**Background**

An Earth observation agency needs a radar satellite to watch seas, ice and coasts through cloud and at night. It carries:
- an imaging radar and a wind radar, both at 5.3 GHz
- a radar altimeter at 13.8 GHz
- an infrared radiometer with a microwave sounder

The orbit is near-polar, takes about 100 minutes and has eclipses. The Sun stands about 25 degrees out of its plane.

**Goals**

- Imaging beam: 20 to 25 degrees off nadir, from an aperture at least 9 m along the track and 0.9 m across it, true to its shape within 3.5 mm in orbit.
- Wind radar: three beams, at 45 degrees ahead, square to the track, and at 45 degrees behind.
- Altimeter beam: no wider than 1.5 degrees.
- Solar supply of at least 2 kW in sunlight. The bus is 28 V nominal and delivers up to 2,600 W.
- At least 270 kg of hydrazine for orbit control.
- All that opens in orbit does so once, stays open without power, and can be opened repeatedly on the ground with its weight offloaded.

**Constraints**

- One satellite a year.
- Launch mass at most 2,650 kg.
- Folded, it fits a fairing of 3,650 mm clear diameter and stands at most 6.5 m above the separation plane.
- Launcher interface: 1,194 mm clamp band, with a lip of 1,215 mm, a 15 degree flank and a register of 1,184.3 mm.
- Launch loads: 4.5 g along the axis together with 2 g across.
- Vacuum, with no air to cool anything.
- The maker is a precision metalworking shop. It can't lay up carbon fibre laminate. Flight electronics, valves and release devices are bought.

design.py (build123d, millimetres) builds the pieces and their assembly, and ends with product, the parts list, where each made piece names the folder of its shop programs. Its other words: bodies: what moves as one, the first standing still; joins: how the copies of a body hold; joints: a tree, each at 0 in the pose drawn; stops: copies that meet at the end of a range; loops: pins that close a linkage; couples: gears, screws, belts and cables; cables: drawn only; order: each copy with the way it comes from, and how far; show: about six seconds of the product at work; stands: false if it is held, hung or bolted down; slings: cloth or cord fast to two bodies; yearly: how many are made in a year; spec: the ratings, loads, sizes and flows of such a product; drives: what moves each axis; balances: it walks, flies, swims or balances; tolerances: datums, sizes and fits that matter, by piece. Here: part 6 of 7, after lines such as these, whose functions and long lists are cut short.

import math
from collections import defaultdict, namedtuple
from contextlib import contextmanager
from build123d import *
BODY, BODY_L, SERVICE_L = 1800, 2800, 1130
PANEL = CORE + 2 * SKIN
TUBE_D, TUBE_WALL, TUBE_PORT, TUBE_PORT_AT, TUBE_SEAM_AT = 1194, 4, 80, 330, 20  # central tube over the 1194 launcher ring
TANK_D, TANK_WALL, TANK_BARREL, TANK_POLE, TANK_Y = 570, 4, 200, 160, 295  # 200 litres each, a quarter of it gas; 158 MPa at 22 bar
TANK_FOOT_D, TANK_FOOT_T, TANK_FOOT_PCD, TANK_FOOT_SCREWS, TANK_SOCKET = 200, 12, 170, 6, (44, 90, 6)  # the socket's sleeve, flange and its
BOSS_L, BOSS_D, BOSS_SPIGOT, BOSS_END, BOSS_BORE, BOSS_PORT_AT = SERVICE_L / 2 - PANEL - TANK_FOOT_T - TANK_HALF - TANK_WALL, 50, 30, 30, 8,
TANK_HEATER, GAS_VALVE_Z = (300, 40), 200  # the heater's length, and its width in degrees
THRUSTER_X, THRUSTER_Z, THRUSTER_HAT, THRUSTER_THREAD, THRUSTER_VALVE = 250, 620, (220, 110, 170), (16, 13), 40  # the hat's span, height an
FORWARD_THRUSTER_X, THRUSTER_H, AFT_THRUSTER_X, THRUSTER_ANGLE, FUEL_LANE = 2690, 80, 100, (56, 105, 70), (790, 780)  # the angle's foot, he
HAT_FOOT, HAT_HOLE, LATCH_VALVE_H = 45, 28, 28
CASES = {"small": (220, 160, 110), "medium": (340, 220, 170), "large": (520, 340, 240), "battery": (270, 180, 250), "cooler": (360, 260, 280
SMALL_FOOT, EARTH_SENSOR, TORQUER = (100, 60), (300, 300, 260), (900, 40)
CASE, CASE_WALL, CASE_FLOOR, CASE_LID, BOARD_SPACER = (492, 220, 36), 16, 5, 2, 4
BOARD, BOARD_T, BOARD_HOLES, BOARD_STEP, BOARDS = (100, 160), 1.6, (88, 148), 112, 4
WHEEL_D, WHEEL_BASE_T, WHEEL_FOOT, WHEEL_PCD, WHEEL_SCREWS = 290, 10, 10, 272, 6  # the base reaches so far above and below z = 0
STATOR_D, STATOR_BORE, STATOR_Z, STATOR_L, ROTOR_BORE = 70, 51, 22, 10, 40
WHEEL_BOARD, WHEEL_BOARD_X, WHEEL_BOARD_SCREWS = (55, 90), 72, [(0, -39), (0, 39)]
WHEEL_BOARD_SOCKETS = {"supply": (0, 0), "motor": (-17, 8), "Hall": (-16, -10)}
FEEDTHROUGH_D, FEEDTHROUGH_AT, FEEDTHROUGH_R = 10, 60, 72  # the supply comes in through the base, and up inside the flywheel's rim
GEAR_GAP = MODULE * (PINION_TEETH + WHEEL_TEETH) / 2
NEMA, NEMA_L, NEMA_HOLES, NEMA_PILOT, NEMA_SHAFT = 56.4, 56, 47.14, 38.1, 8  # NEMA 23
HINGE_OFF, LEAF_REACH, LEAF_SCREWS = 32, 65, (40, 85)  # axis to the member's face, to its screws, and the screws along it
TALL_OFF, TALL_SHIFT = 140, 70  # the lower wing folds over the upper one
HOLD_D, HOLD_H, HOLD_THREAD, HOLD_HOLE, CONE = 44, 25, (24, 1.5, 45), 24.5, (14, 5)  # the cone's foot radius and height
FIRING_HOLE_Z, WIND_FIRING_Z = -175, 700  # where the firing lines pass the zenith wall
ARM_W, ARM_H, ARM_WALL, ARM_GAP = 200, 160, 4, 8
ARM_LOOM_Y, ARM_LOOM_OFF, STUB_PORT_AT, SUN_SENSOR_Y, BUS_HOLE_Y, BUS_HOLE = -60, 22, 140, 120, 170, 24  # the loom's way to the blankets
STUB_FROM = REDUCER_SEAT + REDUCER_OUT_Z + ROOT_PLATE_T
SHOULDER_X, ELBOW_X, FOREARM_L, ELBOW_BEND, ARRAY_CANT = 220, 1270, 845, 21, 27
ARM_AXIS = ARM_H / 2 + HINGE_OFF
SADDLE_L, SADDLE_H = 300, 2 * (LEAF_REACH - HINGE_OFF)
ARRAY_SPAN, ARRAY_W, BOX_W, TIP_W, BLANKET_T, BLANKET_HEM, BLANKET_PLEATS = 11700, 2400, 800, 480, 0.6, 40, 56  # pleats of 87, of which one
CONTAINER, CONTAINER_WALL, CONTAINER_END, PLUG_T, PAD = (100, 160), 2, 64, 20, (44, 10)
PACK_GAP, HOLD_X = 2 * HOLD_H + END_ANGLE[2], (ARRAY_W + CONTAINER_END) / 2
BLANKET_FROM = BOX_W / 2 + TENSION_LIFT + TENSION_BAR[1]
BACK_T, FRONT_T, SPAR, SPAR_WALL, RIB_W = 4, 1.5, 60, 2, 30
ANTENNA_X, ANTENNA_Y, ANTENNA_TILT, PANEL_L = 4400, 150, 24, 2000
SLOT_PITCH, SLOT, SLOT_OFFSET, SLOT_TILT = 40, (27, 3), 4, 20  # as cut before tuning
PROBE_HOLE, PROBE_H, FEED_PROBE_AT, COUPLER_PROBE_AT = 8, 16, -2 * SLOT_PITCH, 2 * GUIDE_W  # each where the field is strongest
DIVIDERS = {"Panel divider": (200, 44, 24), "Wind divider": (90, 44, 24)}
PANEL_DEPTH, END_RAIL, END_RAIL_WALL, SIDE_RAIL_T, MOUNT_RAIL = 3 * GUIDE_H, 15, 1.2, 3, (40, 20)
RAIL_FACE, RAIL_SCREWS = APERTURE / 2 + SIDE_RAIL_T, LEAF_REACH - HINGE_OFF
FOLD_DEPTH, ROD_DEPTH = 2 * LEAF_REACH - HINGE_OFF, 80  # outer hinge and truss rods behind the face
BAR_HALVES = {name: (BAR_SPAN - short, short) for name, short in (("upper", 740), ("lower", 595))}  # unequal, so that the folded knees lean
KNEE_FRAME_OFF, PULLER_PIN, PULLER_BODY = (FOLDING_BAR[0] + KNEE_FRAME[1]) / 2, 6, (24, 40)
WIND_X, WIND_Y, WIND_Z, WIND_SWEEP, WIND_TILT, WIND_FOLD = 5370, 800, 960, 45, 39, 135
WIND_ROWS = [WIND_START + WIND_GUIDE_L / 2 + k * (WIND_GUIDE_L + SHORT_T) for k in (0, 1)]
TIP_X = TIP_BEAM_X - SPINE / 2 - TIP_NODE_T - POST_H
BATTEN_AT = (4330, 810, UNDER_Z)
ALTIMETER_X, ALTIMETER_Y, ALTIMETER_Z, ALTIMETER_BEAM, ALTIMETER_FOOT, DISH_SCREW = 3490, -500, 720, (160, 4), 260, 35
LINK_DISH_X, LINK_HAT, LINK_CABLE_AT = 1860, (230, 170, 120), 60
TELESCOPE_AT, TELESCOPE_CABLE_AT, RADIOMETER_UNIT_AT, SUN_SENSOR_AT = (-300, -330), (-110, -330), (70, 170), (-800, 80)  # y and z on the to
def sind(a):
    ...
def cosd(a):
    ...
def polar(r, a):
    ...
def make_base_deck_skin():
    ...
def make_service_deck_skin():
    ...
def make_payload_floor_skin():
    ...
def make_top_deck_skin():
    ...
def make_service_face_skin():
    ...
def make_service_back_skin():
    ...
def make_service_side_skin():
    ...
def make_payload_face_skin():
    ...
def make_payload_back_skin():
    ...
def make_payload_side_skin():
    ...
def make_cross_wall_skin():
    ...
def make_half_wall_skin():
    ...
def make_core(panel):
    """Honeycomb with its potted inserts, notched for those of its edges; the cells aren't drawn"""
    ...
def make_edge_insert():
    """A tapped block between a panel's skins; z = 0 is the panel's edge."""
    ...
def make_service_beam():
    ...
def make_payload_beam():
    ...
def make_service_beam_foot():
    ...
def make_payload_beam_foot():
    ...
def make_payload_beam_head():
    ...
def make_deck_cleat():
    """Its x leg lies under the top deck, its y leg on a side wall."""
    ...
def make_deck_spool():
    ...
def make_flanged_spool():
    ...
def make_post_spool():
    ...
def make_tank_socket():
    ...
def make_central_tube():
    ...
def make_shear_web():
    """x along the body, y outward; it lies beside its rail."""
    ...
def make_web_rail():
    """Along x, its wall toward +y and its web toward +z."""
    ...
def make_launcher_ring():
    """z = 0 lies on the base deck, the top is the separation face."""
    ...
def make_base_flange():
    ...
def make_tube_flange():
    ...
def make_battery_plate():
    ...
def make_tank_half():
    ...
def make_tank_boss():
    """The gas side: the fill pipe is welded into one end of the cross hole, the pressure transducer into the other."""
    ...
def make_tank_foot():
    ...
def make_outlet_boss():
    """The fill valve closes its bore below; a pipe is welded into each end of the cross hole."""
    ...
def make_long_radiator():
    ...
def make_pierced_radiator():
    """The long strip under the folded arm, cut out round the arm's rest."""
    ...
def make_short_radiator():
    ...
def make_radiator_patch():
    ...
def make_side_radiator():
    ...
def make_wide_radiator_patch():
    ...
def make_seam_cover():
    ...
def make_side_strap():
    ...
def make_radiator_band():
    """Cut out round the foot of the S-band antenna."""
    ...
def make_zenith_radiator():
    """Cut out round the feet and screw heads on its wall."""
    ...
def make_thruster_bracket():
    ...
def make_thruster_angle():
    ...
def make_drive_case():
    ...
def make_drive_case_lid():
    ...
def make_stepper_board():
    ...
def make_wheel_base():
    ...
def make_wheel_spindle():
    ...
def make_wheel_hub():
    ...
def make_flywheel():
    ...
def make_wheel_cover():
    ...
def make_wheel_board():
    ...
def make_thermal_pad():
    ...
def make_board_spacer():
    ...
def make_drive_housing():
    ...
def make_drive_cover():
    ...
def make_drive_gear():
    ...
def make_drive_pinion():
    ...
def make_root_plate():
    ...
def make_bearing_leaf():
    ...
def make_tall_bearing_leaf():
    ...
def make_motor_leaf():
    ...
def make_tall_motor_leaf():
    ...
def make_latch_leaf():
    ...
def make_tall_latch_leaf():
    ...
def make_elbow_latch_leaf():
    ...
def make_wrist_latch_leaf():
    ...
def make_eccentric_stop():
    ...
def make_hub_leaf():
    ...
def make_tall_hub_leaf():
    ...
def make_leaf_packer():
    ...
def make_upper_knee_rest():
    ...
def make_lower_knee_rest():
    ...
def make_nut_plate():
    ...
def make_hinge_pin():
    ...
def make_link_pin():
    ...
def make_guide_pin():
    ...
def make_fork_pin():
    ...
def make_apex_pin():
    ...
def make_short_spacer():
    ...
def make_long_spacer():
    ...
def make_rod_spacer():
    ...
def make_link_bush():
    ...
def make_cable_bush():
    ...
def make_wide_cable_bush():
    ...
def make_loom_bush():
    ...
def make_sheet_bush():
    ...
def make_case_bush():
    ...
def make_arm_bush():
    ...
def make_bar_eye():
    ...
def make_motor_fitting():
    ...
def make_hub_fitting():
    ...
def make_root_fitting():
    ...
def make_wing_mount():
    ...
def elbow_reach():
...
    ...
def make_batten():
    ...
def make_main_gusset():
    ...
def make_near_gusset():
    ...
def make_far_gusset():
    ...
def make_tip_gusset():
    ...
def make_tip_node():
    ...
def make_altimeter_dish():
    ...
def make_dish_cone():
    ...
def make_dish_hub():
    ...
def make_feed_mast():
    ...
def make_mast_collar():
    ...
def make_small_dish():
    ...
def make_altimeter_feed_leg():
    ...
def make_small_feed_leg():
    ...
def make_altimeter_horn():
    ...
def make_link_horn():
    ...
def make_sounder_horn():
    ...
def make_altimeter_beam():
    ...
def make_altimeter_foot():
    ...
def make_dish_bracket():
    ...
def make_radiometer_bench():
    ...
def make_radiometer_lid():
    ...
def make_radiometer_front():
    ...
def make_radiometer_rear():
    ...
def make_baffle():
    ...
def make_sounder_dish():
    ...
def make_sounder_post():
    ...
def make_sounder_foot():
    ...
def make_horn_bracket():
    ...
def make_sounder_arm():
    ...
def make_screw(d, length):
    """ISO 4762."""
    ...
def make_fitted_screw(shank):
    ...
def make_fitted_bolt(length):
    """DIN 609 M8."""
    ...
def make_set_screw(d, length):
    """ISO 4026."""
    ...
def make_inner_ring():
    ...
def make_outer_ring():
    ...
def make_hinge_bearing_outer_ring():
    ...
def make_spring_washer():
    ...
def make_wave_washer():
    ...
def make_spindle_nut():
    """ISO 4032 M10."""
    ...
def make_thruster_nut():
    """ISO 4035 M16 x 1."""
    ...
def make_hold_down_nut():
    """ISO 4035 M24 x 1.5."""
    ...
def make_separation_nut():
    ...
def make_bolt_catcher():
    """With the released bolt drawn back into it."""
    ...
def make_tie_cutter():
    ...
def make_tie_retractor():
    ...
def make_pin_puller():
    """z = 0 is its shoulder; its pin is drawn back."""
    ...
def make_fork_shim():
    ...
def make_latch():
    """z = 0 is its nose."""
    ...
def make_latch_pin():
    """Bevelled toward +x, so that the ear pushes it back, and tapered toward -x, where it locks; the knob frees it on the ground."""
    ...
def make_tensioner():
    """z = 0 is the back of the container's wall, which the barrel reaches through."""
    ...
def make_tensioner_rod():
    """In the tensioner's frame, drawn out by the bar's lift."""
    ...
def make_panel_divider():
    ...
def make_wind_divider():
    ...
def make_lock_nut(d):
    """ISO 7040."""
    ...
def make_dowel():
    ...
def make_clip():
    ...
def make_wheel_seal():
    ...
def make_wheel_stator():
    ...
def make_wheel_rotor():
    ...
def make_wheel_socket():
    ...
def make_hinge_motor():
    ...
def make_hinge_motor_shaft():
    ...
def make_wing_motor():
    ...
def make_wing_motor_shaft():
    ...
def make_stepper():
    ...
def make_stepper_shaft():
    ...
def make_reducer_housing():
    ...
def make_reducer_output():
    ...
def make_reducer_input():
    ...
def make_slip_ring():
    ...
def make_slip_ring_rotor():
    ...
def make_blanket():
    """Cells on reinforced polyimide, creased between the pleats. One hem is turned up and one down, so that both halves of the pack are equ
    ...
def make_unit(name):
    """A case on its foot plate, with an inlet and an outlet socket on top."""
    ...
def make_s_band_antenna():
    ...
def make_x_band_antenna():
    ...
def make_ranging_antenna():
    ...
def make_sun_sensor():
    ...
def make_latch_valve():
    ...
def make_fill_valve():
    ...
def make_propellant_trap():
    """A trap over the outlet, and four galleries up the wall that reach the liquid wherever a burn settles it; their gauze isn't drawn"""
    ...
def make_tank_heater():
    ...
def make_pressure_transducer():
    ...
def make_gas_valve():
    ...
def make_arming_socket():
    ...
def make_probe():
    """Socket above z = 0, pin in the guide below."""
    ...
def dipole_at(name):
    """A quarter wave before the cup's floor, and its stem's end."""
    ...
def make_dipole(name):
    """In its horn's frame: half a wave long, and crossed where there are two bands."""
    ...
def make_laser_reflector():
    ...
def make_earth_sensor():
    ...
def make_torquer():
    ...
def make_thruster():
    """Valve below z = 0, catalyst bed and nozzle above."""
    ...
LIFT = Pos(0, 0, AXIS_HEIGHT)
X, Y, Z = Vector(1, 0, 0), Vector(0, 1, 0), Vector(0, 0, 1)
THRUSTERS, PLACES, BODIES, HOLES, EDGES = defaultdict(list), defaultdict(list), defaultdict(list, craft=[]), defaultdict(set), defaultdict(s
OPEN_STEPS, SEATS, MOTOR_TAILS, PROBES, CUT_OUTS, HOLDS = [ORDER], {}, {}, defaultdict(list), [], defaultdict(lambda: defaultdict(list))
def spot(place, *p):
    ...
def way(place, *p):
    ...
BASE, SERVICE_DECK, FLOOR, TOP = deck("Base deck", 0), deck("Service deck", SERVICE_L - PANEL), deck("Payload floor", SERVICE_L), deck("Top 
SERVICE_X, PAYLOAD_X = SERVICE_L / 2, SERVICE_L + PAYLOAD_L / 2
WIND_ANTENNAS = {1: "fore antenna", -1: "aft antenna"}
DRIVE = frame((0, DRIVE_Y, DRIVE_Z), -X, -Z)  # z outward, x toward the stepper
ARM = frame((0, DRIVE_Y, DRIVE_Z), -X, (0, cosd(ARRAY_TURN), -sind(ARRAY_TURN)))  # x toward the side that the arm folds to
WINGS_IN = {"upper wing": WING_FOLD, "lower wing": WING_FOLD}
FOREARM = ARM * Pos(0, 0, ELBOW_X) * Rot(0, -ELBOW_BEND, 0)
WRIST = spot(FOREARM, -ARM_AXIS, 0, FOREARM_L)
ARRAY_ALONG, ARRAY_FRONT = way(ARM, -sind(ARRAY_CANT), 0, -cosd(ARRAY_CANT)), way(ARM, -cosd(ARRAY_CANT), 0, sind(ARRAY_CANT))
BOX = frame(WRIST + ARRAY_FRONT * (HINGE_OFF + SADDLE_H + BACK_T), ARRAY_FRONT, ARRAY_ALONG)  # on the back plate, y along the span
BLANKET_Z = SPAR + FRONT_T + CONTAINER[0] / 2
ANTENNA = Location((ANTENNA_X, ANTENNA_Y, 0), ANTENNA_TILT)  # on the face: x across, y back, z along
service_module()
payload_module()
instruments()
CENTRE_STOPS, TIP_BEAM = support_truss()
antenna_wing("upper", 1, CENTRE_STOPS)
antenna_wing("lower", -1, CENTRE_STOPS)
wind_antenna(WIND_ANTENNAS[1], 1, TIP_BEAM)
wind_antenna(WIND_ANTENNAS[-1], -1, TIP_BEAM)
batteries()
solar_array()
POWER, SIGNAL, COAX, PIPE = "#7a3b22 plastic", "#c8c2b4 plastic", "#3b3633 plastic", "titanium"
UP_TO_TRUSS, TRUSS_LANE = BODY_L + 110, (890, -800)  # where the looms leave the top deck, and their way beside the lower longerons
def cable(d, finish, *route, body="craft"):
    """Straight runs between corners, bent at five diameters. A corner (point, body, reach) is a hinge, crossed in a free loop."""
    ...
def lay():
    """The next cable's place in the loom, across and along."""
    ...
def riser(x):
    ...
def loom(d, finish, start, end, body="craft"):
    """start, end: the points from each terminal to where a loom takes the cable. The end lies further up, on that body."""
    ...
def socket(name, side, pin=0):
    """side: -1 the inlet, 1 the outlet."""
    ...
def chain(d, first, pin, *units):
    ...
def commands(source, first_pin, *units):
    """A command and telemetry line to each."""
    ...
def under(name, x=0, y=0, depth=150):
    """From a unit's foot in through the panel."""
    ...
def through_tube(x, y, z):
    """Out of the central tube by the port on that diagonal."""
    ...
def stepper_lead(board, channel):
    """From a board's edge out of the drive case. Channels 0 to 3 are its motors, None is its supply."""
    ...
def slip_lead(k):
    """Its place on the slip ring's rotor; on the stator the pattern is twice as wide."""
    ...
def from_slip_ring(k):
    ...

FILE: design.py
def along_arm(k, hinges):
    """From the slip ring's rotor out of the stub and over so many hinges, beside their axes. Gives the points, and a way to go on in the same lay."""
    i, j = slip_lead(k)
    shift, face, start = way(ARM, 1.3 * i, 1.3 * j + ARM_LOOM_Y, 1.3 * (i + j) / 2), ARM_H / 2 + ARM_LOOM_OFF, STUB_FROM + 3
    at = lambda place, x, z: spot(place, x, 0, z) + shift
    route = [spot(ARM, i, j, start), spot(ARM, i, j, start + 28), at(ARM, 25, STUB_PORT_AT), at(ARM, face + 8, STUB_PORT_AT)]
    if hinges > 0:
        route += [(at(ARM, face, SHOULDER_X), "upper arm", 45), at(ARM, face, ELBOW_X - 300)]
    if hinges > 1:
        route += [(at(ARM, ARM_AXIS, ELBOW_X + elbow_reach()), "forearm", 110)]
    if hinges > 2:
        route += [at(FOREARM, ARM_AXIS, FOREARM_L / 2), at(FOREARM, -ARM_AXIS, FOREARM_L / 2), (WRIST + shift, "array box", 70), WRIST + shift - ARRAY_ALONG * 190]
    return route, at


def fired(name, reach=25):
    """The back of a separation nut, and a point behind it."""
    return [spot(SEATS[name], 0, 0, -HOLD_THREAD[2] - d) for d in (0, reach)]


def into(motor, reach=45):
    _, tail, out = MOTOR_TAILS[motor]
    return [tail + out * reach, tail]

def array_cables():
    behind, over = -HINGE_OFF - SADDLE_H - BACK_T, BLANKET_Z + BLANKET_HEM / 2
    on_box = lambda *points: [spot(BOX, *p) for p in points]
    for k, wing in enumerate(WINGS_IN):
        s = round(way(SEATS[wing], 0, 1, 0).dot(way(BOX, 0, 1, 0)))
        cable(7, POWER, *along_arm(k, 3)[0], *on_box((-300, s * 190, behind), (-300, s * 190, 20), (0, s * BUS_HOLE_Y, 20)), spot(BOX, 0, s * BUS_HOLE_Y, over),
              (spot(BOX, 0, s * (BOX_W - CONTAINER[1]) / 2, over), wing + " bar", 60), spot(BOX, 0, s * BLANKET_FROM, over), body="arm stub")
        loom(7, POWER, from_slip_ring(k), socket("Shunt regulator", -1, 2 * s))
        tail = spot(BOX.inverse(), *MOTOR_TAILS[wing][1])
        cable(4, SIGNAL, *along_arm(3 + k, 3)[0], *on_box((-260, s * 165, behind), (tail.X, s * 165, tail.Z - 20)), *into(wing, 20), body="arm stub")
        loom(4, SIGNAL, stepper_lead(1, k), from_slip_ring(3 + k))
        near, far = sorted((fired(nut, CONTAINER[1] + 5) for nut in HOLDS[wing]["Separation nut"]), key=lambda ends: ends[0].dot(ARRAY_ALONG))
        cable(3, SIGNAL, *along_arm(8 + k, 3)[0], *on_box((-400, s * 100, -20), (-HOLD_X, s * 100, -20), (-HOLD_X, s * 100, BLANKET_Z)), near[0], body="arm stub")
        near, down = [p + ARRAY_ALONG * 3 for p in near], ARRAY_FRONT * (2 - CONTAINER[0] / 2)
        cable(3, SIGNAL, *near, near[1] + down, far[1] + down, *far[::-1], body="array box")
        loom(3, SIGNAL, socket("Firing unit", 1, k - 7), from_slip_ring(8 + k))
    cable(4, SIGNAL, *along_arm(2, 3)[0], *on_box(*[(x, SUN_SENSOR_Y, z) for x, z in ((-250, behind), (-250, 25), (0, 25), (0, SPAR + FRONT_T))]), body="arm stub")
    loom(4, SIGNAL, from_slip_ring(2), socket("Attitude control unit", -1, 2))
    loom(4, SIGNAL, from_slip_ring(10), socket("Attitude control unit", -1, 7))  # the drive's angle and zero switch
    for k, (motor, hinges) in enumerate((("shoulder", 0), ("elbow", 2), ("wrist", 2)), 5):
        route, at = along_arm(k, hinges)
        if motor == "elbow":
            route += [at(FOREARM, ARM_AXIS, 220), spot(FOREARM, ARM_AXIS, 70, 220), spot(FOREARM, ARM_AXIS, 70, 60), spot(FOREARM, ARM_AXIS, -40, 60)]
        if motor == "wrist":
            route += [at(FOREARM, ARM_AXIS, FOREARM_L / 2), at(FOREARM, -ARM_AXIS, FOREARM_L / 2)]
        cable(4, SIGNAL, *route, *into(motor, 25), body="arm stub")
    for board, side in ((0, -1), (BOARDS - 1, 1)):  # the last board works the second windings of the first one's motors
        loom(4, SIGNAL, stepper_lead(board, 0), [spot(DRIVE, GEAR_GAP, 6 * side, -z) for z in (NEMA_L, 150)])
        for channel in (1, 2, 3):
            loom(4, SIGNAL, stepper_lead(board, channel), from_slip_ring(4 + channel))


def firing_lines():
    """To the hold-downs on the body, on the centre panel and on the inner panels."""
    nuts = [(nut, FIRING_HOLE_Z) for nut in HOLDS["shoulder"]["Separation nut"]] + [(HOLDS[name]["Separation nut"][0], s * WIND_FIRING_Z) for s, name in WIND_ANTENNAS.items()]
    for pin, (nut, z) in enumerate(nuts, -5):
        tail, behind = fired(nut)
        z, over, inside = z + math.copysign(3, tail.Z - z), BODY / 2 + 40, BODY / 2 - (150 if tail.X < SERVICE_L else 300)
        loom(3, SIGNAL, socket("Firing unit", 1, pin), [tail, behind, Vector(tail.X, over, behind.Z), Vector(tail.X, over, z), Vector(tail.X, inside, z)])
    for n in range(1, 5):
        seat = SEATS[f"Tie cutter-{n}"]
        x, y, z = spot(ANTENNA.inverse(), *seat.position)
        loom(3, SIGNAL, socket("Firing unit", 1, n), behind_panel(spot(seat, 0, 0, 35), spot(seat, 0, 0, 55), spot(ANTENNA, 0.9 * x, y + 55, math.copysign(450, z)), spot(ANTENNA, 0, y + 130, math.copysign(450, z))))
    at, x = lambda *p: spot(ANTENNA, *p), RAIL_FACE + 50
    for pin, (name, s) in enumerate((("upper", 1), ("lower", -1)), 5):
        panel, root, first = f"{name} inner panel", s * (PANEL_L / 2 + 150), (-HINGE_OFF, PANEL_L / 2) if s > 0 else (-TALL_OFF, -PANEL_L / 2 - TALL_SHIFT)
        tails = {side: [spot(SEATS[f"{name} puller", side], 0, 0, -PULLER_BODY[1] - d) for d in (0, 25)] for side in (-1, 1)}
        route = [at(x + 30, RAIL_SCREWS, first[1] + s * 180), at(x, RAIL_SCREWS, first[1] + s * 130), (at(x, *first), "craft", 45), at(x, RAIL_SCREWS, s * (PANEL_L / 2 - 110)), at(x, RAIL_SCREWS, s * 430)]
        route += [at(x, PANEL_DEPTH + 25, s * 380), at(0, PANEL_DEPTH + 25, s * 380), at(0, PANEL_DEPTH + 193, s * 380)]
        loom(3, SIGNAL, socket("Firing unit", 1, pin), behind_panel(*tails[1], at(x + 30, PANEL_DEPTH + 10, root), *route), body=panel)
        across = [at(side * (x + 30), PANEL_DEPTH + 3, root - s * 15) for side in (1, -1)]
        cable(3, SIGNAL, *[p + Z * -s * 4 for p in tails[1]], *across, *tails[-1][::-1], body=panel)


def arm_firing_line():
    loom(3, SIGNAL, socket("Firing unit", 1, 7), fired(HOLDS["upper arm"]["Separation nut"][0], 150))


def propulsion_lines():
    port_x, high = PANEL + TUBE_PORT_AT, SERVICE_L - PANEL - TANK_FOOT_T - BOSS_PORT_AT
    for n, (name, places) in enumerate(THRUSTERS.items(), 1):
        valve = SEATS[name]
        x, y, z = valve.position
        feed = under(name, 0, 4, 200)
        if x == THRUSTER_X:
            low, pole = SERVICE_L - high, math.copysign(TANK_Y, y)
            inside = [Vector(low, pole, math.copysign(r, z)) for r in (BOSS_D / 2, 200)] + [Vector(h, math.copysign(520, y), math.copysign(230, z)) for h in (low, port_x + 22)]
            cable(6, PIPE, *inside, *through_tube(port_x + 22, y, z), Vector(port_x + 22, math.copysign(THRUSTER_Z, y), z), *feed[::-1])
        else:  # from the tee in the inlet of the aft valve on the same side
            lane = [Vector(at, FUEL_LANE[0], math.copysign(FUEL_LANE[1], z)) for at in (THRUSTER_X, x)]
            cable(6, PIPE, *under(f"Latch valve-{n - 2}", 4, -2, 110), *lane, *under(name, 0, 4, 110)[::-1])
        loom(4, SIGNAL, socket("Attitude control unit", 1, -n), under(name, -3.5, -3))
        for place in places:
            behind, tail = (spot(valve.inverse() * place, 0, 0, -THRUSTER_VALVE - back) for back in (20, 0))
            toward = Vector(behind.X, behind.Y) / max(math.hypot(behind.X, behind.Y), 1)
            for d, finish, s in ((3, PIPE, -1), (2, SIGNAL, 1)):
                aside = (toward.cross(Z) if toward.length > 0.5 else X) * 3 * s
                cable(d, finish, *[spot(valve, *(p + aside)) for p in (toward * 20 + Z * LATCH_VALVE_H, toward * 20 + Z * behind.Z, behind, tail)])
    for n, s in ((1, -1), (2, 1)):
        gas = [Vector(high, s * y, s * z) for y, z in ((TANK_Y, BOSS_D / 2), (TANK_Y, GAS_VALVE_Z), (0, GAS_VALVE_Z))]
        cable(6, PIPE, *gas, SEATS[f"Gas valve-{n}"].position)
        gauge = [spot(SEATS[f"Pressure transducer-{n}"], 0, 0, z) for z in (60, 345)]
        loom(4, SIGNAL, socket("Attitude control unit", 1, 4 + n), [*gauge, Vector(high, s * 370, -s * 370), *through_tube(port_x - 22, s, -s)])
        heater = [spot(SEATS[f"Tank heater-{n}"], TANK_D / 2 + TANK_WALL + r, 0, 20 - TANK_HEATER[0] / 2) for r in (0.5, 60)]
        loom(4, POWER, socket("Power distribution unit", 1, 3 + n), [*heater, *through_tube(port_x - 22, s, s)])


def service_cables():
    supply = "Power distribution unit"
    for n in range(1, 5):
        top = socket(f"Battery-{n}", 1 if SEATS[f"Battery-{n}"].position.Y > 0 else -1)[0]
        x = PANEL + TUBE_PORT_AT - 5
        loom(8, POWER, [top, Vector(x, top.Y, top.Z), *through_tube(x, top.Y, top.Z)], socket("Shunt regulator", 1, 2 * n - 9))
    for pin in (3, 6):  # two cables share the 100 A of the main bus
        loom(10, POWER, socket("Shunt regulator", 1, pin), socket(supply, -1, pin))
    for pin, (d, unit) in enumerate(((5, "On-board computer"), (8, "Attitude control unit"), (5, "Gyro package"), (5, "Transponder-1"), (5, "Transponder-2"), (6, "Firing unit")), -7):
        loom(d, POWER, socket(supply, 1, pin), socket(unit, -1))
    for board in range(BOARDS):
        loom(6, POWER, socket(supply, 1, board - 1), stepper_lead(board, None))
    for y, unit in ((-3.5, supply), (3.5, "Firing unit")):
        loom(6, POWER, socket(unit, -1, -4), under("Arming socket-1", 0, y, 100))
    commands("On-board computer", -5, "Attitude control unit", "Transponder-1", "Transponder-2", "Firing unit", supply)
    loom(4, SIGNAL, socket("Gyro package", 1), socket("Attitude control unit", -1, -5))
    for pin, name in enumerate(("x wheel", "y wheel", "z wheel"), 1):
        seat, board, over = SEATS[name], WHEEL_BASE_T + BOARD_SPACER + BOARD_T, STATOR_Z + STATOR_L + 3
        out = lambda r, z: (*polar(r, FEEDTHROUGH_AT), z)
        loom(6, POWER, socket("Attitude control unit", 1, pin), [spot(seat, *out(WHEEL_D / 2 + r, h)) for r, h in ((14, 0), (45, 0), (45, 140))])
        for lead, (x, y) in WHEEL_BOARD_SOCKETS.items():
            start = [out(WHEEL_D / 2 - 10, 0), out(FEEDTHROUGH_R, 0), out(FEEDTHROUGH_R, over)] if lead == "supply" else [(math.sqrt((STATOR_D / 2 - 2) ** 2 - y * y), y, over)]
            cable(2.5, POWER, *[spot(seat, *p) for p in (*start, (WHEEL_BOARD_X + x, y, over), (WHEEL_BOARD_X + x, y, board))])
    for n in (1, 2):
        length, d = TORQUER
        loom(4, SIGNAL, socket("Attitude control unit", -1, -1 - n), [spot(SEATS[f"Torquer-{n}"], x, 0, z) for x, z in ((length / 2, d), (length / 2 + 40, d), (length / 2 + 40, 140))])
        loom(5, COAX, socket(f"Transponder-{n}", 1, 2), under(f"S-band antenna-{n}"))
    for pin, name in enumerate(("Earth sensor-1", "Earth sensor-2", "Sun sensor-1", "Sun sensor-2"), 3):
        foot, inside = under(name, depth=100)
        loom(4, SIGNAL, socket("Attitude control unit", -1, pin), [foot, inside, Vector(PAYLOAD_X, inside.Y, inside.Z) if name.startswith("Earth") else inside])


def to_horn(name):
    """Up the dish's axis to its dipole."""
    return [spot(SEATS[name + " horn"], 0, 0, dipole_at(name) - 1), spot(SEATS[name], 0, 0, -50)]


# Chirp and echo, then the data on their way to the recorders and to the ground
RADAR_LINES = [("Pulse generator", "Intermediate-frequency unit"), ("Intermediate-frequency unit", "Converter and receiver"), ("Converter and receiver", "Radar amplifier-1"), ("Converter and receiver", "Radar amplifier-2"),
               ("Radar amplifier-1", "Circulator switch"), ("Radar amplifier-2", "Circulator switch"), ("Circulator switch", "Converter and receiver"), ("Circulator switch", "Calibration unit"),
               ("Calibration unit", "Converter and receiver"), ("Converter and receiver", "Intermediate-frequency unit"), ("Intermediate-frequency unit", "Imaging processor"), ("Intermediate-frequency unit", "Wind processor"),
               ("Altimeter microwave unit", "Altimeter processor"), *[(unit, "Data handling unit") for unit in ("Imaging processor", "Wind processor", "Altimeter processor")],
               *[("Data handling unit", f"{unit}-{n}") for unit in ("Tape recorder", "X-band transmitter") for n in (1, 2)]]

# Each has a fuse and a latching switch of its own in the payload distribution unit: the cable's diameter, and the units that work together
PAYLOAD_LINES = [(10, "High-voltage conditioner", "Radar amplifier-1", "Radar amplifier-2"),
                 (8, "Radar control unit", "Pulse generator", "Intermediate-frequency unit", "Calibration unit", "Converter and receiver", "Circulator switch"),
                 (8, "Altimeter processor", "Altimeter microwave unit"),
                 *[(5, unit) for unit in ("Imaging processor", "Wind processor", "Data handling unit", "Tape recorder-1", "Tape recorder-2", "X-band transmitter-1", "X-band transmitter-2", "Ranging unit")]]


def payload_cables():
    supply = "Payload distribution unit"
    for pin in (6, 7):
        loom(10, POWER, socket("Power distribution unit", 1, pin), socket(supply, -1, 2 * pin - 12))
    commands("On-board computer", 2, supply, "Radar control unit", "Data handling unit", "Altimeter processor", "Ranging unit")
    loom(4, SIGNAL, socket("On-board computer", 1, 7), under("Radiometer electronics-1", 0, -8, 100))
    commands("Radar control unit", -6, "Pulse generator", "Intermediate-frequency unit", "Calibration unit", "Converter and receiver", "Circulator switch")
    commands("Radar control unit", 2, "High-voltage conditioner", "Radar amplifier-1", "Radar amplifier-2", "Imaging processor", "Wind processor")
    commands("Data handling unit", -7, "Tape recorder-1", "Tape recorder-2", "X-band transmitter-1", "X-band transmitter-2")
    commands("Altimeter processor", -7, "Altimeter microwave unit")
    for pin, (d, *units) in enumerate(PAYLOAD_LINES, -6):
        chain(d, supply, pin, *units)
    loom(8, POWER, socket(supply, 1, 6), under("Radiometer electronics-1", -6, 0, 100))
    loom(5, SIGNAL, socket("Data handling unit", -1, -3), under("Radiometer electronics-1", 0, 8, 100))
    telescope = [Vector(BODY_L + h, TELESCOPE_CABLE_AT[0] + y, TELESCOPE_CABLE_AT[1]) for y, h in ((TELESCOPE_AT[0] + CASES["cooler"][1] / 2 - TELESCOPE_CABLE_AT[0], 100), (0, 100), (0, -100))]
    loom(8, POWER, under("Radiometer electronics-1", 6, 0, 100), telescope)
    for k, (source, load) in enumerate(RADAR_LINES):
        out, into_load = (3 + sum(line[end] == unit for line in RADAR_LINES[:k]) for end, unit in enumerate((source, load)))
        loom(6, COAX, socket(source, 1, out), socket(load, -1, into_load))
    for unit, name in (("X-band transmitter-1", "X-band antenna-1"), ("X-band transmitter-2", "X-band antenna-2"), ("Ranging unit", "Ranging antenna-1")):
        plug = socket(unit, 1, -3)[0]
        foot = SEATS[name].position
        cable(5, COAX, plug, plug + Y * 60, Vector(foot.X, plug.Y + 60, foot.Z), foot)
    beside = [spot(SEATS["Link"], LINK_CABLE_AT, 0, -LINK_HAT[1] + z) for z in (40, -300)]
    loom(5, COAX, socket("X-band transmitter-1", 1, 3), [*to_horn("Link"), *beside])
    loom(5, COAX, socket("Altimeter microwave unit", 1, -3), [to_horn("Altimeter")[0], *[spot(SEATS["Altimeter beam"], 0, 0, z) for z in (ALTIMETER_X - BODY_L, -100)]])
    horn, x, side = SEATS["Sounder horn"].position, BODY_L + CASES["radiometer"][2] - 50, RADIOMETER_UNIT_AT[1] - CASES["radiometer"][1] / 2
    cable(4, COAX, horn, horn + Z * 35, Vector(x, -330, horn.Z + 35), Vector(x, 30, horn.Z + 35), Vector(x, 30, side))


def on_truss(*onward):
    """From a terminal's last points back along the lower longerons to the top deck."""
    across, along = lay()
    y, z = TRUSS_LANE[0] + across, TRUSS_LANE[1] + along
    return [*onward, Vector(onward[-1].X, y, z), Vector(UP_TO_TRUSS + 150, y, z), riser(UP_TO_TRUSS)]


def behind_panel(*onward):
    """From the centre panel's back down the batten."""
    across, along = lay()
    x, y = BATTEN_AT[0] - 60 + along, BATTEN_AT[1] - 50 + across
    return on_truss(*onward, Vector(x, y, onward[-1].Z), Vector(x, y, -600), Vector(x, TRUSS_LANE[0] + across, -600))


def radar_feeds():
    """From the divider to each panel's probe. All five lines are equally long; what the nearer panels don't need lies in coils, which aren't drawn"""
    length, _, height = DIVIDERS["Panel divider"]
    at = lambda *p: spot(ANTENNA, *p)
    port = lambda k, up=0: spot(SEATS["Panel divider"], length * (k - 2.5) / 6, 0, height + up)
    loom(10, COAX, socket("Circulator switch", 1, -7), behind_panel(port(5), port(5, 90), at(0, PANEL_DEPTH + 230, 520)))
    cable(8, COAX, port(4), port(4, 50), at(0, PANEL_DEPTH + 130, FEED_PROBE_AT), *PROBES["craft"])
    for k, (name, s, outer) in enumerate((name, s, outer) for name, s in (("upper", 1), ("lower", -1)) for outer in (0, 1)):
        x, z, side = -RAIL_FACE - 50 - 12 * outer, 560 - 12 * k, RAIL_SCREWS
        panel = f"{name} {('inner', 'outer')[outer]} panel"
        first = (-HINGE_OFF, PANEL_L / 2) if s > 0 else (-TALL_OFF, -PANEL_L / 2 - TALL_SHIFT)
        route = [port(k), port(k, 45), at(spot(ANTENNA.inverse(), *port(k)).X, PANEL_DEPTH + 129, z), at(-400, PANEL_DEPTH + 25, z), at(x, PANEL_DEPTH + 25, z), at(x, side, z + 60 * s), at(x, side, s * (PANEL_L / 2 - 110)),
                 (at(x, *first), f"{name} inner panel", 45), at(x, side, first[1] + s * 180)]
        if outer:
            route += [at(x, side, s * (1.5 * PANEL_L - 160)), (at(x, FOLD_DEPTH, s * 1.5 * PANEL_L), panel, 70), at(x, side, s * (1.5 * PANEL_L + 160))]
        middle = s * (1 + outer) * PANEL_L
        hole, probe_at = middle - 200, middle + FEED_PROBE_AT  # in through a lightening hole of the side rail
        cable(8, COAX, *route, at(x, 42, hole), at(-400, 42, hole), at(-130, PANEL_DEPTH + 9, probe_at), at(-7, PANEL_DEPTH + 9, probe_at))


def antenna_cables():
    switch = "Circulator switch"
    coupler = lambda name, row: [PROBES[name][row], PROBES[name][row] + way(SEATS[name], 0, 70, 0)]
    mid = coupler("mid antenna", 0)
    loom(10, COAX, socket(switch, 1, -5.5), on_truss(*mid, Vector(WIND_X + 40, TRUSS_LANE[0], mid[-1].Z), Vector(TIP_X - 60, TRUSS_LANE[0], mid[-1].Z)))
    for channel, (s, name) in enumerate(WIND_ANTENNAS.items(), 2):
        tail, place, y = into(name), SEATS[name], TRUSS_LANE[0]
        loom(4, SIGNAL, stepper_lead(1, channel), on_truss(*tail[::-1], Vector(TIP_X - 100, y, s * 600)))
        back = lambda at, up=0: Vector(spot(place, 0, 0, at).X, y + up, spot(place, 0, 0, at).Z)
        port = lambda at: spot(SEATS[name + " divider"], at, 0, DIVIDERS["Wind divider"][2])
        middle = sum(WIND_ROWS) / 2
        for k, (row, side) in enumerate(zip(WIND_ROWS, (-1, 1))):
            cable(8, COAX, port(30 * side), back(middle + 30 * side), back(row + SLOT_PITCH / 2 - 80 * side), *coupler(name, k)[::-1], body=name)
        inward = Vector(-sind(WIND_SWEEP), 0, s * cosd(WIND_SWEEP))
        corner = Vector(WIND_X - 70, y + 15, s * (WIND_Z + 29))
        route = [port(0), back(middle, 15), back(330, 15) + inward * (LEAF_REACH + 70), (corner, "craft", 190), Vector(corner.X, corner.Y, s * 600), Vector(TIP_X - 20, corner.Y, s * 500)]
        loom(10, COAX, socket(switch, 1, -3.25 + 0.75 * s), on_truss(*route), body=name)
    for channel, (name, s) in enumerate((("upper", 1), ("lower", -1))):
        beside, tail = into(f"{name} inner hinge")
        x, gap = spot(ANTENNA.inverse(), *beside).X, s * PANEL_L / 2
        route = [tail, beside, *[spot(ANTENNA, x, -15, gap)] * (s < 0), spot(ANTENNA, x, PANEL_DEPTH + 90, gap), spot(ANTENNA, x - 130, PANEL_DEPTH + 90, s * 700)]
        loom(4, SIGNAL, stepper_lead(2, channel), behind_panel(*route))
        bar = SEATS[f"{name} bar"]
        beside, tail = into(f"{name} knee", 30)
        root = spot(bar, 0, 0, -80)
        route = [tail, beside, spot(bar, BAR_HALVES[name][0] - 200, 0, -25), spot(bar, 300, 0, -25), spot(bar, 130, 0, -80), (root, "craft", 50), Vector(root.X, TRUSS_LANE[0], root.Z)]
        loom(4, SIGNAL, stepper_lead(2, 2 + channel), on_truss(*route), body=f"{name} inner bar")


array_cables()
firing_lines()
propulsion_lines()
service_cables()
payload_cables()
radar_feeds()
antenna_cables()
arm_firing_line()


def copies(piece, shape):
    return [LIFT * place * shape for place in PLACES[piece]]


if __name__ == "__main__":
    assembly = Compound(children=[
        *copies("Base deck skin", make_base_deck_skin()),  # Base deck skin
        *copies("Base deck core", make_core("Base deck")),  # Base deck core
        *copies("Edge insert", make_edge_insert()),  # Edge insert
        *copies("Deck spool", make_deck_spool()),  # Deck spool
        *copies("Flanged spool", make_flanged_spool()),  # Flanged spool
        *copies("Central tube", make_central_tube()),  # Central tube
        *copies("Base flange", make_base_flange()),  # Base flange
        *copies("Tube flange", make_tube_flange()),  # Tube flange
        *copies("Shear web", make_shear_web()),  # Shear web
        *copies("Web rail", make_web_rail()),  # Web rail
        *copies("Launcher ring", make_launcher_ring()),  # Launcher ring
        *copies("Tank half", make_tank_half()),  # Tank half
        *copies("Outlet boss", make_outlet_boss()),  # Outlet boss
        *copies("Propellant trap", make_propellant_trap()),  # Propellant trap
        *copies("Tank foot", make_tank_foot()),  # Tank foot
        *copies("Fill valve", make_fill_valve()),  # Fill valve
        *copies("Tank boss", make_tank_boss()),  # Tank boss
        *copies("Pressure transducer", make_pressure_transducer()),  # Pressure transducer
        *copies("Tank heater", make_tank_heater()),  # Tank heater
        *copies("Cable bush", make_cable_bush()),  # Cable bush
        *copies("Gas valve", make_gas_valve()),  # Gas valve
        *copies("Wheel base", make_wheel_base()),  # Wheel base
        *copies("Wheel spindle", make_wheel_spindle()),  # Wheel spindle
        *copies("Wheel motor stator", make_wheel_stator()),  # Wheel motor stator
        *copies("Board spacer", make_board_spacer()),  # Board spacer
        *copies("Thermal pad", make_thermal_pad()),  # Thermal pad
        *copies("Wheel board", make_wheel_board()),  # Wheel board
        *copies("Wheel socket", make_wheel_socket()),  # Wheel socket
        *copies("Bearing outer ring", make_outer_ring()),  # Bearing outer ring
        *copies("Bearing inner ring", make_inner_ring()),  # Bearing inner ring
        *copies("Wheel hub", make_wheel_hub()),  # Wheel hub
        *copies("Wheel motor rotor", make_wheel_rotor()),  # Wheel motor rotor
        *copies("Flywheel", make_flywheel()),  # Flywheel
        *copies("Wave washer", make_wave_washer()),  # Wave washer
        *copies("Spindle nut", make_spindle_nut()),  # Spindle nut
        *copies("Wheel seal", make_wheel_seal()),  # Wheel seal
        *copies("Wheel cover", make_wheel_cover()),  # Wheel cover
        *copies("Service beam", make_service_beam()),  # Service beam
        *copies("Service beam foot", make_service_beam_foot()),  # Service beam foot
        *copies("Service deck skin", make_service_deck_skin()),  # Service deck skin
        *copies("Service deck core", make_core("Service deck")),  # Service deck core
        *copies("Tank socket", make_tank_socket()),  # Tank socket
        *copies("Loom bush", make_loom_bush()),  # Loom bush
        *copies("Drive housing", make_drive_housing()),  # Drive housing
        *copies("Reducer housing", make_reducer_housing()),  # Reducer housing
        *copies("Reducer output", make_reducer_output()),  # Reducer output
        *copies("Reducer input", make_reducer_input()),  # Reducer input
        *copies("Drive gear", make_drive_gear()),  # Drive gear
        *copies("Dowel", make_dowel()),  # Dowel
        *copies("Drive cover", make_drive_cover()),  # Drive cover
        *copies("Array stepper", make_stepper()),  # Array stepper
        *copies("Array stepper shaft", make_stepper_shaft()),  # Array stepper shaft
        *copies("Drive pinion", make_drive_pinion()),  # Drive pinion
        *copies("Slip ring", make_slip_ring()),  # Slip ring
        *copies("Slip ring rotor", make_slip_ring_rotor()),  # Slip ring rotor
        *copies("Service face skin", make_service_face_skin()),  # Service face skin
        *copies("Service face core", make_core("Service face")),  # Service face core
        *copies("On-board computer", make_unit("On-board computer")),  # On-board computer
        *copies("Attitude control unit", make_unit("Attitude control unit")),  # Attitude control unit
        *copies("Transponder", make_unit("Transponder")),  # Transponder
        *copies("Torquer", make_torquer()),  # Torquer
        *copies("Latch valve", make_latch_valve()),  # Latch valve
        *copies("Thruster bracket", make_thruster_bracket()),  # Thruster bracket
        *copies("Thruster", make_thruster()),  # Thruster
        *copies("Thruster nut", make_thruster_nut()),  # Thruster nut
        *copies("Thruster angle", make_thruster_angle()),  # Thruster angle
        *copies("Long radiator", make_long_radiator()),  # Long radiator
        *copies("Short radiator", make_short_radiator()),  # Short radiator
        *copies("Service back skin", make_service_back_skin()),  # Service back skin
        *copies("Service back core", make_core("Service back")),  # Service back core
        *copies("Shunt regulator", make_unit("Shunt regulator")),  # Shunt regulator
        *copies("Power distribution unit", make_unit("Power distribution unit")),  # Power distribution unit
        *copies("Sun sensor", make_sun_sensor()),  # Sun sensor
        *copies("S-band antenna", make_s_band_antenna()),  # S-band antenna
        *copies("Arming socket", make_arming_socket()),  # Arming socket
        *copies("Pedestal", make_pedestal()),  # Pedestal
        *copies("Separation nut", make_separation_nut()),  # Separation nut
        *copies("Hold-down nut", make_hold_down_nut()),  # Hold-down nut
        *copies("Arm rest", make_arm_rest()),  # Arm rest
        *copies("Pierced radiator", make_pierced_radiator()),  # Pierced radiator
        *copies("Service side skin", make_service_side_skin()),  # Service side skin
        *copies("Service side core", make_core("Service side")),  # Service side core
        *copies("Gyro package", make_unit("Gyro package")),  # Gyro package
        *copies("Firing unit", make_unit("Firing unit")),  # Firing unit
        *copies("Drive case", make_drive_case()),  # Drive case
        *copies("Stepper board", make_stepper_board()),  # Stepper board
        *copies("Case bush", make_case_bush()),  # Case bush
        *copies("Drive case lid", make_drive_case_lid()),  # Drive case lid
        *copies("Payload floor skin", make_payload_floor_skin()),  # Payload floor skin
        *copies("Payload floor core", make_core("Payload floor")),  # Payload floor core
        *copies("Cross wall skin", make_cross_wall_skin()),  # Cross wall skin
        *copies("Cross wall core", make_core("Cross wall")),  # Cross wall core
        *copies("Intermediate-frequency unit", make_unit("Intermediate-frequency unit")),  # Intermediate-frequency unit

        *copies("Pulse generator", make_unit("Pulse generator")),  # Pulse generator
        *copies("Calibration unit", make_unit("Calibration unit")),  # Calibration unit
        *copies("Converter and receiver", make_unit("Converter and receiver")),  # Converter and receiver
        *copies("Half wall skin", make_half_wall_skin()),  # Half wall skin
        *copies("Half wall core", make_core("Half wall")),  # Half wall core
        *copies("Payload beam", make_payload_beam()),  # Payload beam
        *copies("Payload beam foot", make_payload_beam_foot()),  # Payload beam foot
        *copies("Payload beam head", make_payload_beam_head()),  # Payload beam head
        *copies("Top deck skin", make_top_deck_skin()),  # Top deck skin
        *copies("Top deck core", make_core("Top deck")),  # Top deck core
        *copies("Post spool", make_post_spool()),  # Post spool
        *copies("Deck cleat", make_deck_cleat()),  # Deck cleat
        *copies("Payload face skin", make_payload_face_skin()),  # Payload face skin
        *copies("Payload face core", make_core("Payload face")),  # Payload face core
        *copies("X-band transmitter", make_unit("X-band transmitter")),  # X-band transmitter
        *copies("Ranging unit", make_unit("Ranging unit")),  # Ranging unit
        *copies("Altimeter microwave unit", make_unit("Altimeter microwave unit")),  # Altimeter microwave unit
        *copies("Radiator band", make_radiator_band()),  # Radiator band
        *copies("Earth sensor", make_earth_sensor()),  # Earth sensor
        *copies("X-band antenna", make_x_band_antenna()),  # X-band antenna
        *copies("Laser reflector", make_laser_reflector()),  # Laser reflector
        *copies("Ranging antenna", make_ranging_antenna()),  # Ranging antenna
        *copies("Dish bracket", make_dish_bracket()),  # Dish bracket
        *copies("Small dish", make_small_dish()),  # Small dish
        *copies("Sheet bush", make_sheet_bush()),  # Sheet bush
        *copies("Lock nut M6", make_lock_nut(6)),  # Lock nut M6
        *copies("Link horn", make_link_horn()),  # Link horn
        *copies("Link dipole", make_dipole("Link")),  # Link dipole
        *copies("Small feed leg", make_small_feed_leg()),  # Small feed leg
        *copies("Lock nut M5", make_lock_nut(5)),  # Lock nut M5
        *copies("Payload back skin", make_payload_back_skin()),  # Payload back skin
        *copies("Payload back core", make_core("Payload back")),  # Payload back core
        *copies("Payload distribution unit", make_unit("Payload distribution unit")),  # Payload distribution unit
        *copies("High-voltage conditioner", make_unit("High-voltage conditioner")),  # High-voltage conditioner
        *copies("Radar amplifier", make_unit("Radar amplifier")),  # Radar amplifier
        *copies("Wind rest", make_wind_rest()),  # Wind rest
        *copies("Zenith radiator", make_zenith_radiator()),  # Zenith radiator
        *copies("Payload side skin", make_payload_side_skin()),  # Payload side skin
        *copies("Payload side core", make_core("Payload side")),  # Payload side core
        *copies("Data handling unit", make_unit("Data handling unit")),  # Data handling unit
        *copies("Radar control unit", make_unit("Radar control unit")),  # Radar control unit
        *copies("Altimeter processor", make_unit("Altimeter processor")),  # Altimeter processor
        *copies("Circulator switch", make_unit("Circulator switch")),  # Circulator switch
        *copies("Side radiator", make_side_radiator()),  # Side radiator
        *copies("Radiator patch", make_radiator_patch()),  # Radiator patch
        *copies("Wide radiator patch", make_wide_radiator_patch()),  # Wide radiator patch
        *copies("Side strap", make_side_strap()),  # Side strap
        *copies("Seam cover", make_seam_cover()),  # Seam cover
        *copies("Imaging processor", make_unit("Imaging processor")),  # Imaging processor
        *copies("Tape recorder", make_unit("Tape recorder")),  # Tape recorder
        *copies("Wind processor", make_unit("Wind processor")),  # Wind processor
        *copies("Wide cable bush", make_wide_cable_bush()),  # Wide cable bush
        *copies("Radiometer bench", make_radiometer_bench()),  # Radiometer bench
        *copies("Radiometer telescope", make_unit("Radiometer telescope")),  # Radiometer telescope
        *copies("Radiometer front", make_radiometer_front()),  # Radiometer front
        *copies("Radiometer rear", make_radiometer_rear()),  # Radiometer rear
        *copies("Sounder horn", make_sounder_horn()),  # Sounder horn
        *copies("Sounder dipole", make_dipole("Sounder")),  # Sounder dipole
        *copies("Horn bracket", make_horn_bracket()),  # Horn bracket
        *copies("Nut plate", make_nut_plate()),  # Nut plate
        *copies("Radiometer lid", make_radiometer_lid()),  # Radiometer lid
        *copies("Baffle", make_baffle()),  # Baffle
        *copies("Sounder foot", make_sounder_foot()),  # Sounder foot
        *copies("Sounder post", make_sounder_post()),  # Sounder post
        *copies("Sounder arm", make_sounder_arm()),  # Sounder arm
        *copies("Sounder dish", make_sounder_dish()),  # Sounder dish
        *copies("Radiometer electronics", make_unit("Radiometer electronics")),  # Radiometer electronics
        *copies("Altimeter foot", make_altimeter_foot()),  # Altimeter foot
        *copies("Altimeter beam", make_altimeter_beam()),  # Altimeter beam
        *copies("Dish cone", make_dish_cone()),  # Dish cone
        *copies("Dish hub", make_dish_hub()),  # Dish hub
        *copies("Altimeter dish", make_altimeter_dish()),  # Altimeter dish
        *copies("Mast collar", make_mast_collar()),  # Mast collar
        *copies("Feed mast", make_feed_mast()),  # Feed mast
        *copies("Altimeter horn", make_altimeter_horn()),  # Altimeter horn
        *copies("Altimeter dipole", make_dipole("Altimeter")),  # Altimeter dipole
        *copies("Altimeter feed leg", make_altimeter_feed_leg()),  # Altimeter feed leg
        *copies("Coupling guide", make_coupling_guide()),  # Coupling guide
        *copies("Cross rail", make_cross_rail()),  # Cross rail
        *copies("Feed guide", make_feed_guide()),  # Feed guide
        *copies("Probe", make_probe()),  # Probe
        *copies("Feed short", make_feed_short()),  # Feed short
        *copies("Radiating guide", make_radiating_guide()),  # Radiating guide
        *copies("End rail", make_end_rail()),  # End rail
        *copies("Mount rail", make_mount_rail()),  # Mount rail
        *copies("Side rail", make_side_rail()),  # Side rail
        *copies("Mount cleat", make_mount_cleat()),  # Mount cleat
        *copies("Coupler short", make_coupler_short()),  # Coupler short
        *copies("Corner block", make_corner_block()),  # Corner block
        *copies("Base column", make_base_column()),  # Base column
        *copies("Column beam", make_column_beam()),  # Column beam
        *copies("Tie cutter", make_tie_cutter()),  # Tie cutter
        *copies("Panel divider", make_panel_divider()),  # Panel divider
        *copies("Tip beam", make_tip_beam()),  # Tip beam
        *copies("Mid spine", make_mid_spine()),  # Mid spine
        *copies("Tip node", make_tip_node()),  # Tip node
        *copies("Mid rib", make_mid_rib()),  # Mid rib
        *copies("Tip gusset", make_tip_gusset()),  # Tip gusset
        *copies("Mid guide", make_mid_guide()),  # Mid guide
        *copies("Mid coupler", make_mid_coupler()),  # Mid coupler
        *copies("Mid short", make_mid_short()),  # Mid short
        *copies("Main gusset", make_main_gusset()),  # Main gusset
        *copies("Near gusset", make_near_gusset()),  # Near gusset
        *copies("Far gusset", make_far_gusset()),  # Far gusset
        *copies("Truss post", make_truss_post()),  # Truss post
        *copies("Antenna brace", make_antenna_brace()),  # Antenna brace
        *copies("Strut end", make_strut_end()),  # Strut end
        *copies("Root brace", make_root_brace()),  # Root brace
        *copies("Tip brace", make_tip_brace()),  # Tip brace
        *copies("Batten", make_batten()),  # Batten
        *copies("Root longeron", make_root_longeron()),  # Root longeron
        *copies("Near longeron", make_near_longeron()),  # Near longeron
        *copies("Side diagonal", make_side_diagonal()),  # Side diagonal
        *copies("Near stay", make_near_stay()),  # Near stay
        *copies("Far stay", make_far_stay()),  # Far stay
        *copies("Outer stay", make_outer_stay()),  # Outer stay
        *copies("Tip longeron", make_tip_longeron()),  # Tip longeron
        *copies("Tip diagonal", make_tip_diagonal()),  # Tip diagonal
        *copies("Tip stay", make_tip_stay()),  # Tip stay
        *copies("Stack column", make_stack_column()),  # Stack column
        *copies("Motor leaf", make_motor_leaf()),  # Motor leaf
        *copies("Hinge motor", make_hinge_motor()),  # Hinge motor
        *copies("Hinge motor shaft", make_hinge_motor_shaft()),  # Hinge motor shaft
        *copies("Latch", make_latch()),  # Latch
        *copies("Latch pin", make_latch_pin()),  # Latch pin
        *copies("Bearing leaf", make_bearing_leaf()),  # Bearing leaf
        *copies("Hinge bearing outer ring", make_hinge_bearing_outer_ring()),  # Hinge bearing outer ring
        *copies("Hinge bearing inner ring", make_inner_ring()),  # Hinge bearing inner ring
        *copies("Leaf packer", make_leaf_packer()),  # Leaf packer
        *copies("Upper knee rest", make_upper_knee_rest()),  # Upper knee rest
        *copies("Pin puller", make_pin_puller()),  # Pin puller
        *copies("Latch leaf", make_latch_leaf()),  # Latch leaf
        *copies("Hub leaf", make_hub_leaf()),  # Hub leaf
        *copies("Hinge pin", make_hinge_pin()),  # Hinge pin
        *copies("Frame leg", make_frame_leg()),  # Frame leg
        *copies("Frame eye", make_frame_eye()),  # Frame eye
        *copies("Rod spacer", make_rod_spacer()),  # Rod spacer
        *copies("Frame rod", make_frame_rod()),  # Frame rod
        *copies("Fork shim", make_fork_shim()),  # Fork shim
        *copies("Bar fork", make_bar_fork()),  # Bar fork
        *copies("Upper long bar", make_upper_long_bar()),  # Upper long bar
        *copies("Motor fitting", make_motor_fitting()),  # Motor fitting
        *copies("Bar eye", make_bar_eye()),  # Bar eye
        *copies("Upper short bar", make_upper_short_bar()),  # Upper short bar
        *copies("Hub fitting", make_hub_fitting()),  # Hub fitting
        *copies("Eccentric stop", make_eccentric_stop()),  # Eccentric stop
        *copies("Fork pin", make_fork_pin()),  # Fork pin
        *copies("Clip", make_clip()),  # Clip
        *copies("Apex pin", make_apex_pin()),  # Apex pin
        *copies("Upper knee frame", make_upper_knee_frame()),  # Upper knee frame
        *copies("Lower knee rest", make_lower_knee_rest()),  # Lower knee rest
        *copies("Tall motor leaf", make_tall_motor_leaf()),  # Tall motor leaf
        *copies("Tall bearing leaf", make_tall_bearing_leaf()),  # Tall bearing leaf
        *copies("Tall latch leaf", make_tall_latch_leaf()),  # Tall latch leaf
        *copies("Tall hub leaf", make_tall_hub_leaf()),  # Tall hub leaf
        *copies("Tie retractor", make_tie_retractor()),  # Tie retractor
        *copies("Lower long bar", make_lower_long_bar()),  # Lower long bar
        *copies("Lower short bar", make_lower_short_bar()),  # Lower short bar
        *copies("Lower knee frame", make_lower_knee_frame()),  # Lower knee frame
        *copies("Wind stop", make_wind_stop()),  # Wind stop
        *copies("Wind spine", make_wind_spine()),  # Wind spine
        *copies("Wind rib", make_wind_rib()),  # Wind rib
        *copies("Wind guide", make_wind_guide()),  # Wind guide
        *copies("Wind coupler", make_wind_coupler()),  # Wind coupler
        *copies("Wind short", make_wind_short()),  # Wind short
        *copies("Wind lug", make_wind_lug()),  # Wind lug
        *copies("Bolt catcher", make_bolt_catcher()),  # Bolt catcher
        *copies("Wind divider", make_wind_divider()),  # Wind divider
        *copies("Battery plate", make_battery_plate()),  # Battery plate
        *copies("Battery", make_unit("Battery")),  # Battery
        *copies("Arm stub", make_arm_stub()),  # Arm stub
        *copies("Root plate", make_root_plate()),  # Root plate
        *copies("Arm bush", make_arm_bush()),  # Arm bush
        *copies("Upper arm", make_upper_arm()),  # Upper arm
        *copies("Forearm", make_forearm()),  # Forearm
        *copies("Elbow latch leaf", make_elbow_latch_leaf()),  # Elbow latch leaf
        *copies("Box back", make_box_back()),  # Box back
        *copies("Array saddle", make_array_saddle()),  # Array saddle
        *copies("Array spar", make_array_spar()),  # Array spar
        *copies("Hold-down pad", make_hold_down_pad()),  # Hold-down pad
        *copies("Wing mount", make_wing_mount()),  # Wing mount
        *copies("Wing motor", make_wing_motor()),  # Wing motor
        *copies("Wing motor shaft", make_wing_motor_shaft()),  # Wing motor shaft
        *copies("Root link", make_root_link()),  # Root link
        *copies("Link bush", make_link_bush()),  # Link bush
        *copies("Root fitting", make_root_fitting()),  # Root fitting
        *copies("Pantograph link", make_pantograph_link()),  # Pantograph link
        *copies("Tip rail", make_tip_rail()),  # Tip rail
        *copies("Tip rib", make_tip_rib()),  # Tip rib
        *copies("Short spacer", make_short_spacer()),  # Short spacer
        *copies("Long spacer", make_long_spacer()),  # Long spacer
        *copies("Guide pin", make_guide_pin()),  # Guide pin
        *copies("Spring washer", make_spring_washer()),  # Spring washer
        *copies("Link pin", make_link_pin()),  # Link pin
        *copies("Tip plate", make_tip_plate()),  # Tip plate
        *copies("Box rib", make_box_rib()),  # Box rib
        *copies("Box front", make_box_front()),  # Box front
        *copies("Sensor pad", make_sensor_pad()),  # Sensor pad
        *copies("Container wall", make_container_wall()),  # Container wall
        *copies("Container bulkhead", make_container_bulkhead()),  # Container bulkhead
        *copies("Container plug", make_container_plug()),  # Container plug
        *copies("Container end", make_container_end()),  # Container end
        *copies("Container cover", make_container_cover()),  # Container cover
        *copies("Container lid", make_container_lid()),  # Container lid
        *copies("Tension bar", make_tension_bar()),  # Tension bar
        *copies("Tensioner", make_tensioner()),  # Tensioner
        *copies("Tensioner rod", make_tensioner_rod()),  # Tensioner rod
        *copies("Solar blanket", make_blanket()),  # Solar blanket
        *copies("Blanket pad", make_blanket_pad()),  # Blanket pad
        *copies("Wrist latch leaf", make_wrist_latch_leaf()),  # Wrist latch leaf
        *copies("Fitted screw 6x12", make_fitted_screw(12)),  # Fitted screw 6x12
        *copies("Fitted screw 6x27", make_fitted_screw(27)),  # Fitted screw 6x27
        *copies("Fitted bolt M8x32", make_fitted_bolt(32)),  # Fitted bolt M8x32
        *copies("Fitted bolt M8x65", make_fitted_bolt(65)),  # Fitted bolt M8x65
        *copies("Lock nut M8", make_lock_nut(8)),  # Lock nut M8
        *copies("Screw M3x10", make_screw(3, 10)),  # Screw M3x10
        *copies("Screw M4x10", make_screw(4, 10)),  # Screw M4x10
        *copies("Screw M4x16", make_screw(4, 16)),  # Screw M4x16
        *copies("Screw M4x20", make_screw(4, 20)),  # Screw M4x20
        *copies("Screw M4x25", make_screw(4, 25)),  # Screw M4x25
        *copies("Screw M5x10", make_screw(5, 10)),  # Screw M5x10
        *copies("Screw M5x12", make_screw(5, 12)),  # Screw M5x12
        *copies("Screw M5x16", make_screw(5, 16)),  # Screw M5x16
        *copies("Screw M5x20", make_screw(5, 20)),  # Screw M5x20
        *copies("Screw M5x30", make_screw(5, 30)),  # Screw M5x30
        *copies("Screw M6x16", make_screw(6, 16)),  # Screw M6x16
        *copies("Screw M6x20", make_screw(6, 20)),  # Screw M6x20
        *copies("Screw M6x25", make_screw(6, 25)),  # Screw M6x25
        *copies("Screw M6x30", make_screw(6, 30)),  # Screw M6x30
        *copies("Screw M6x35", make_screw(6, 35)),  # Screw M6x35
        *copies("Screw M6x40", make_screw(6, 40)),  # Screw M6x40
        *copies("Screw M6x50", make_screw(6, 50)),  # Screw M6x50
        *copies("Screw M8x40", make_screw(8, 40)),  # Screw M8x40
        *copies("Screw M8x55", make_screw(8, 55)),  # Screw M8x55
        *copies("Screw M8x65", make_screw(8, 65)),  # Screw M8x65
        *copies("Screw M8x75", make_screw(8, 75)),  # Screw M8x75
        *copies("Set screw M4x6", make_set_screw(4, 6)),  # Set screw M4x6
        *copies("Set screw M5x12", make_set_screw(5, 12)),  # Set screw M5x12
    ])

HULL, DARK, ANTENNA_GREY, BLACK, KAPTON, PALE, MIRROR = "#6b655b paint", "#524d45 paint", "#8f8983 paint", "#3b3633 paint", "#b9633b paint", "#aaa3b2 paint", "#c9c1c8 paint"
SHEET, BAR, THIN_TUBE, HARD, TITANIUM, STAINLESS = "aluminium 5052-H32", "aluminium 6061-T6", "aluminium 6063-T6", "aluminium 7075-T6", "titanium grade 2", "stainless steel 303"
MADE = [(SHEET, HULL, ["Service deck skin", "Service face skin", "Service back skin", "Radiometer front", "Radiometer rear", "Radiometer bench", "Baffle", "Horn bracket", "Dish bracket",
                       "Box front", "Box back", "Container cover", "Tip plate", "Tip rail", "Pedestal", "Arm rest", "Wind rest"]),
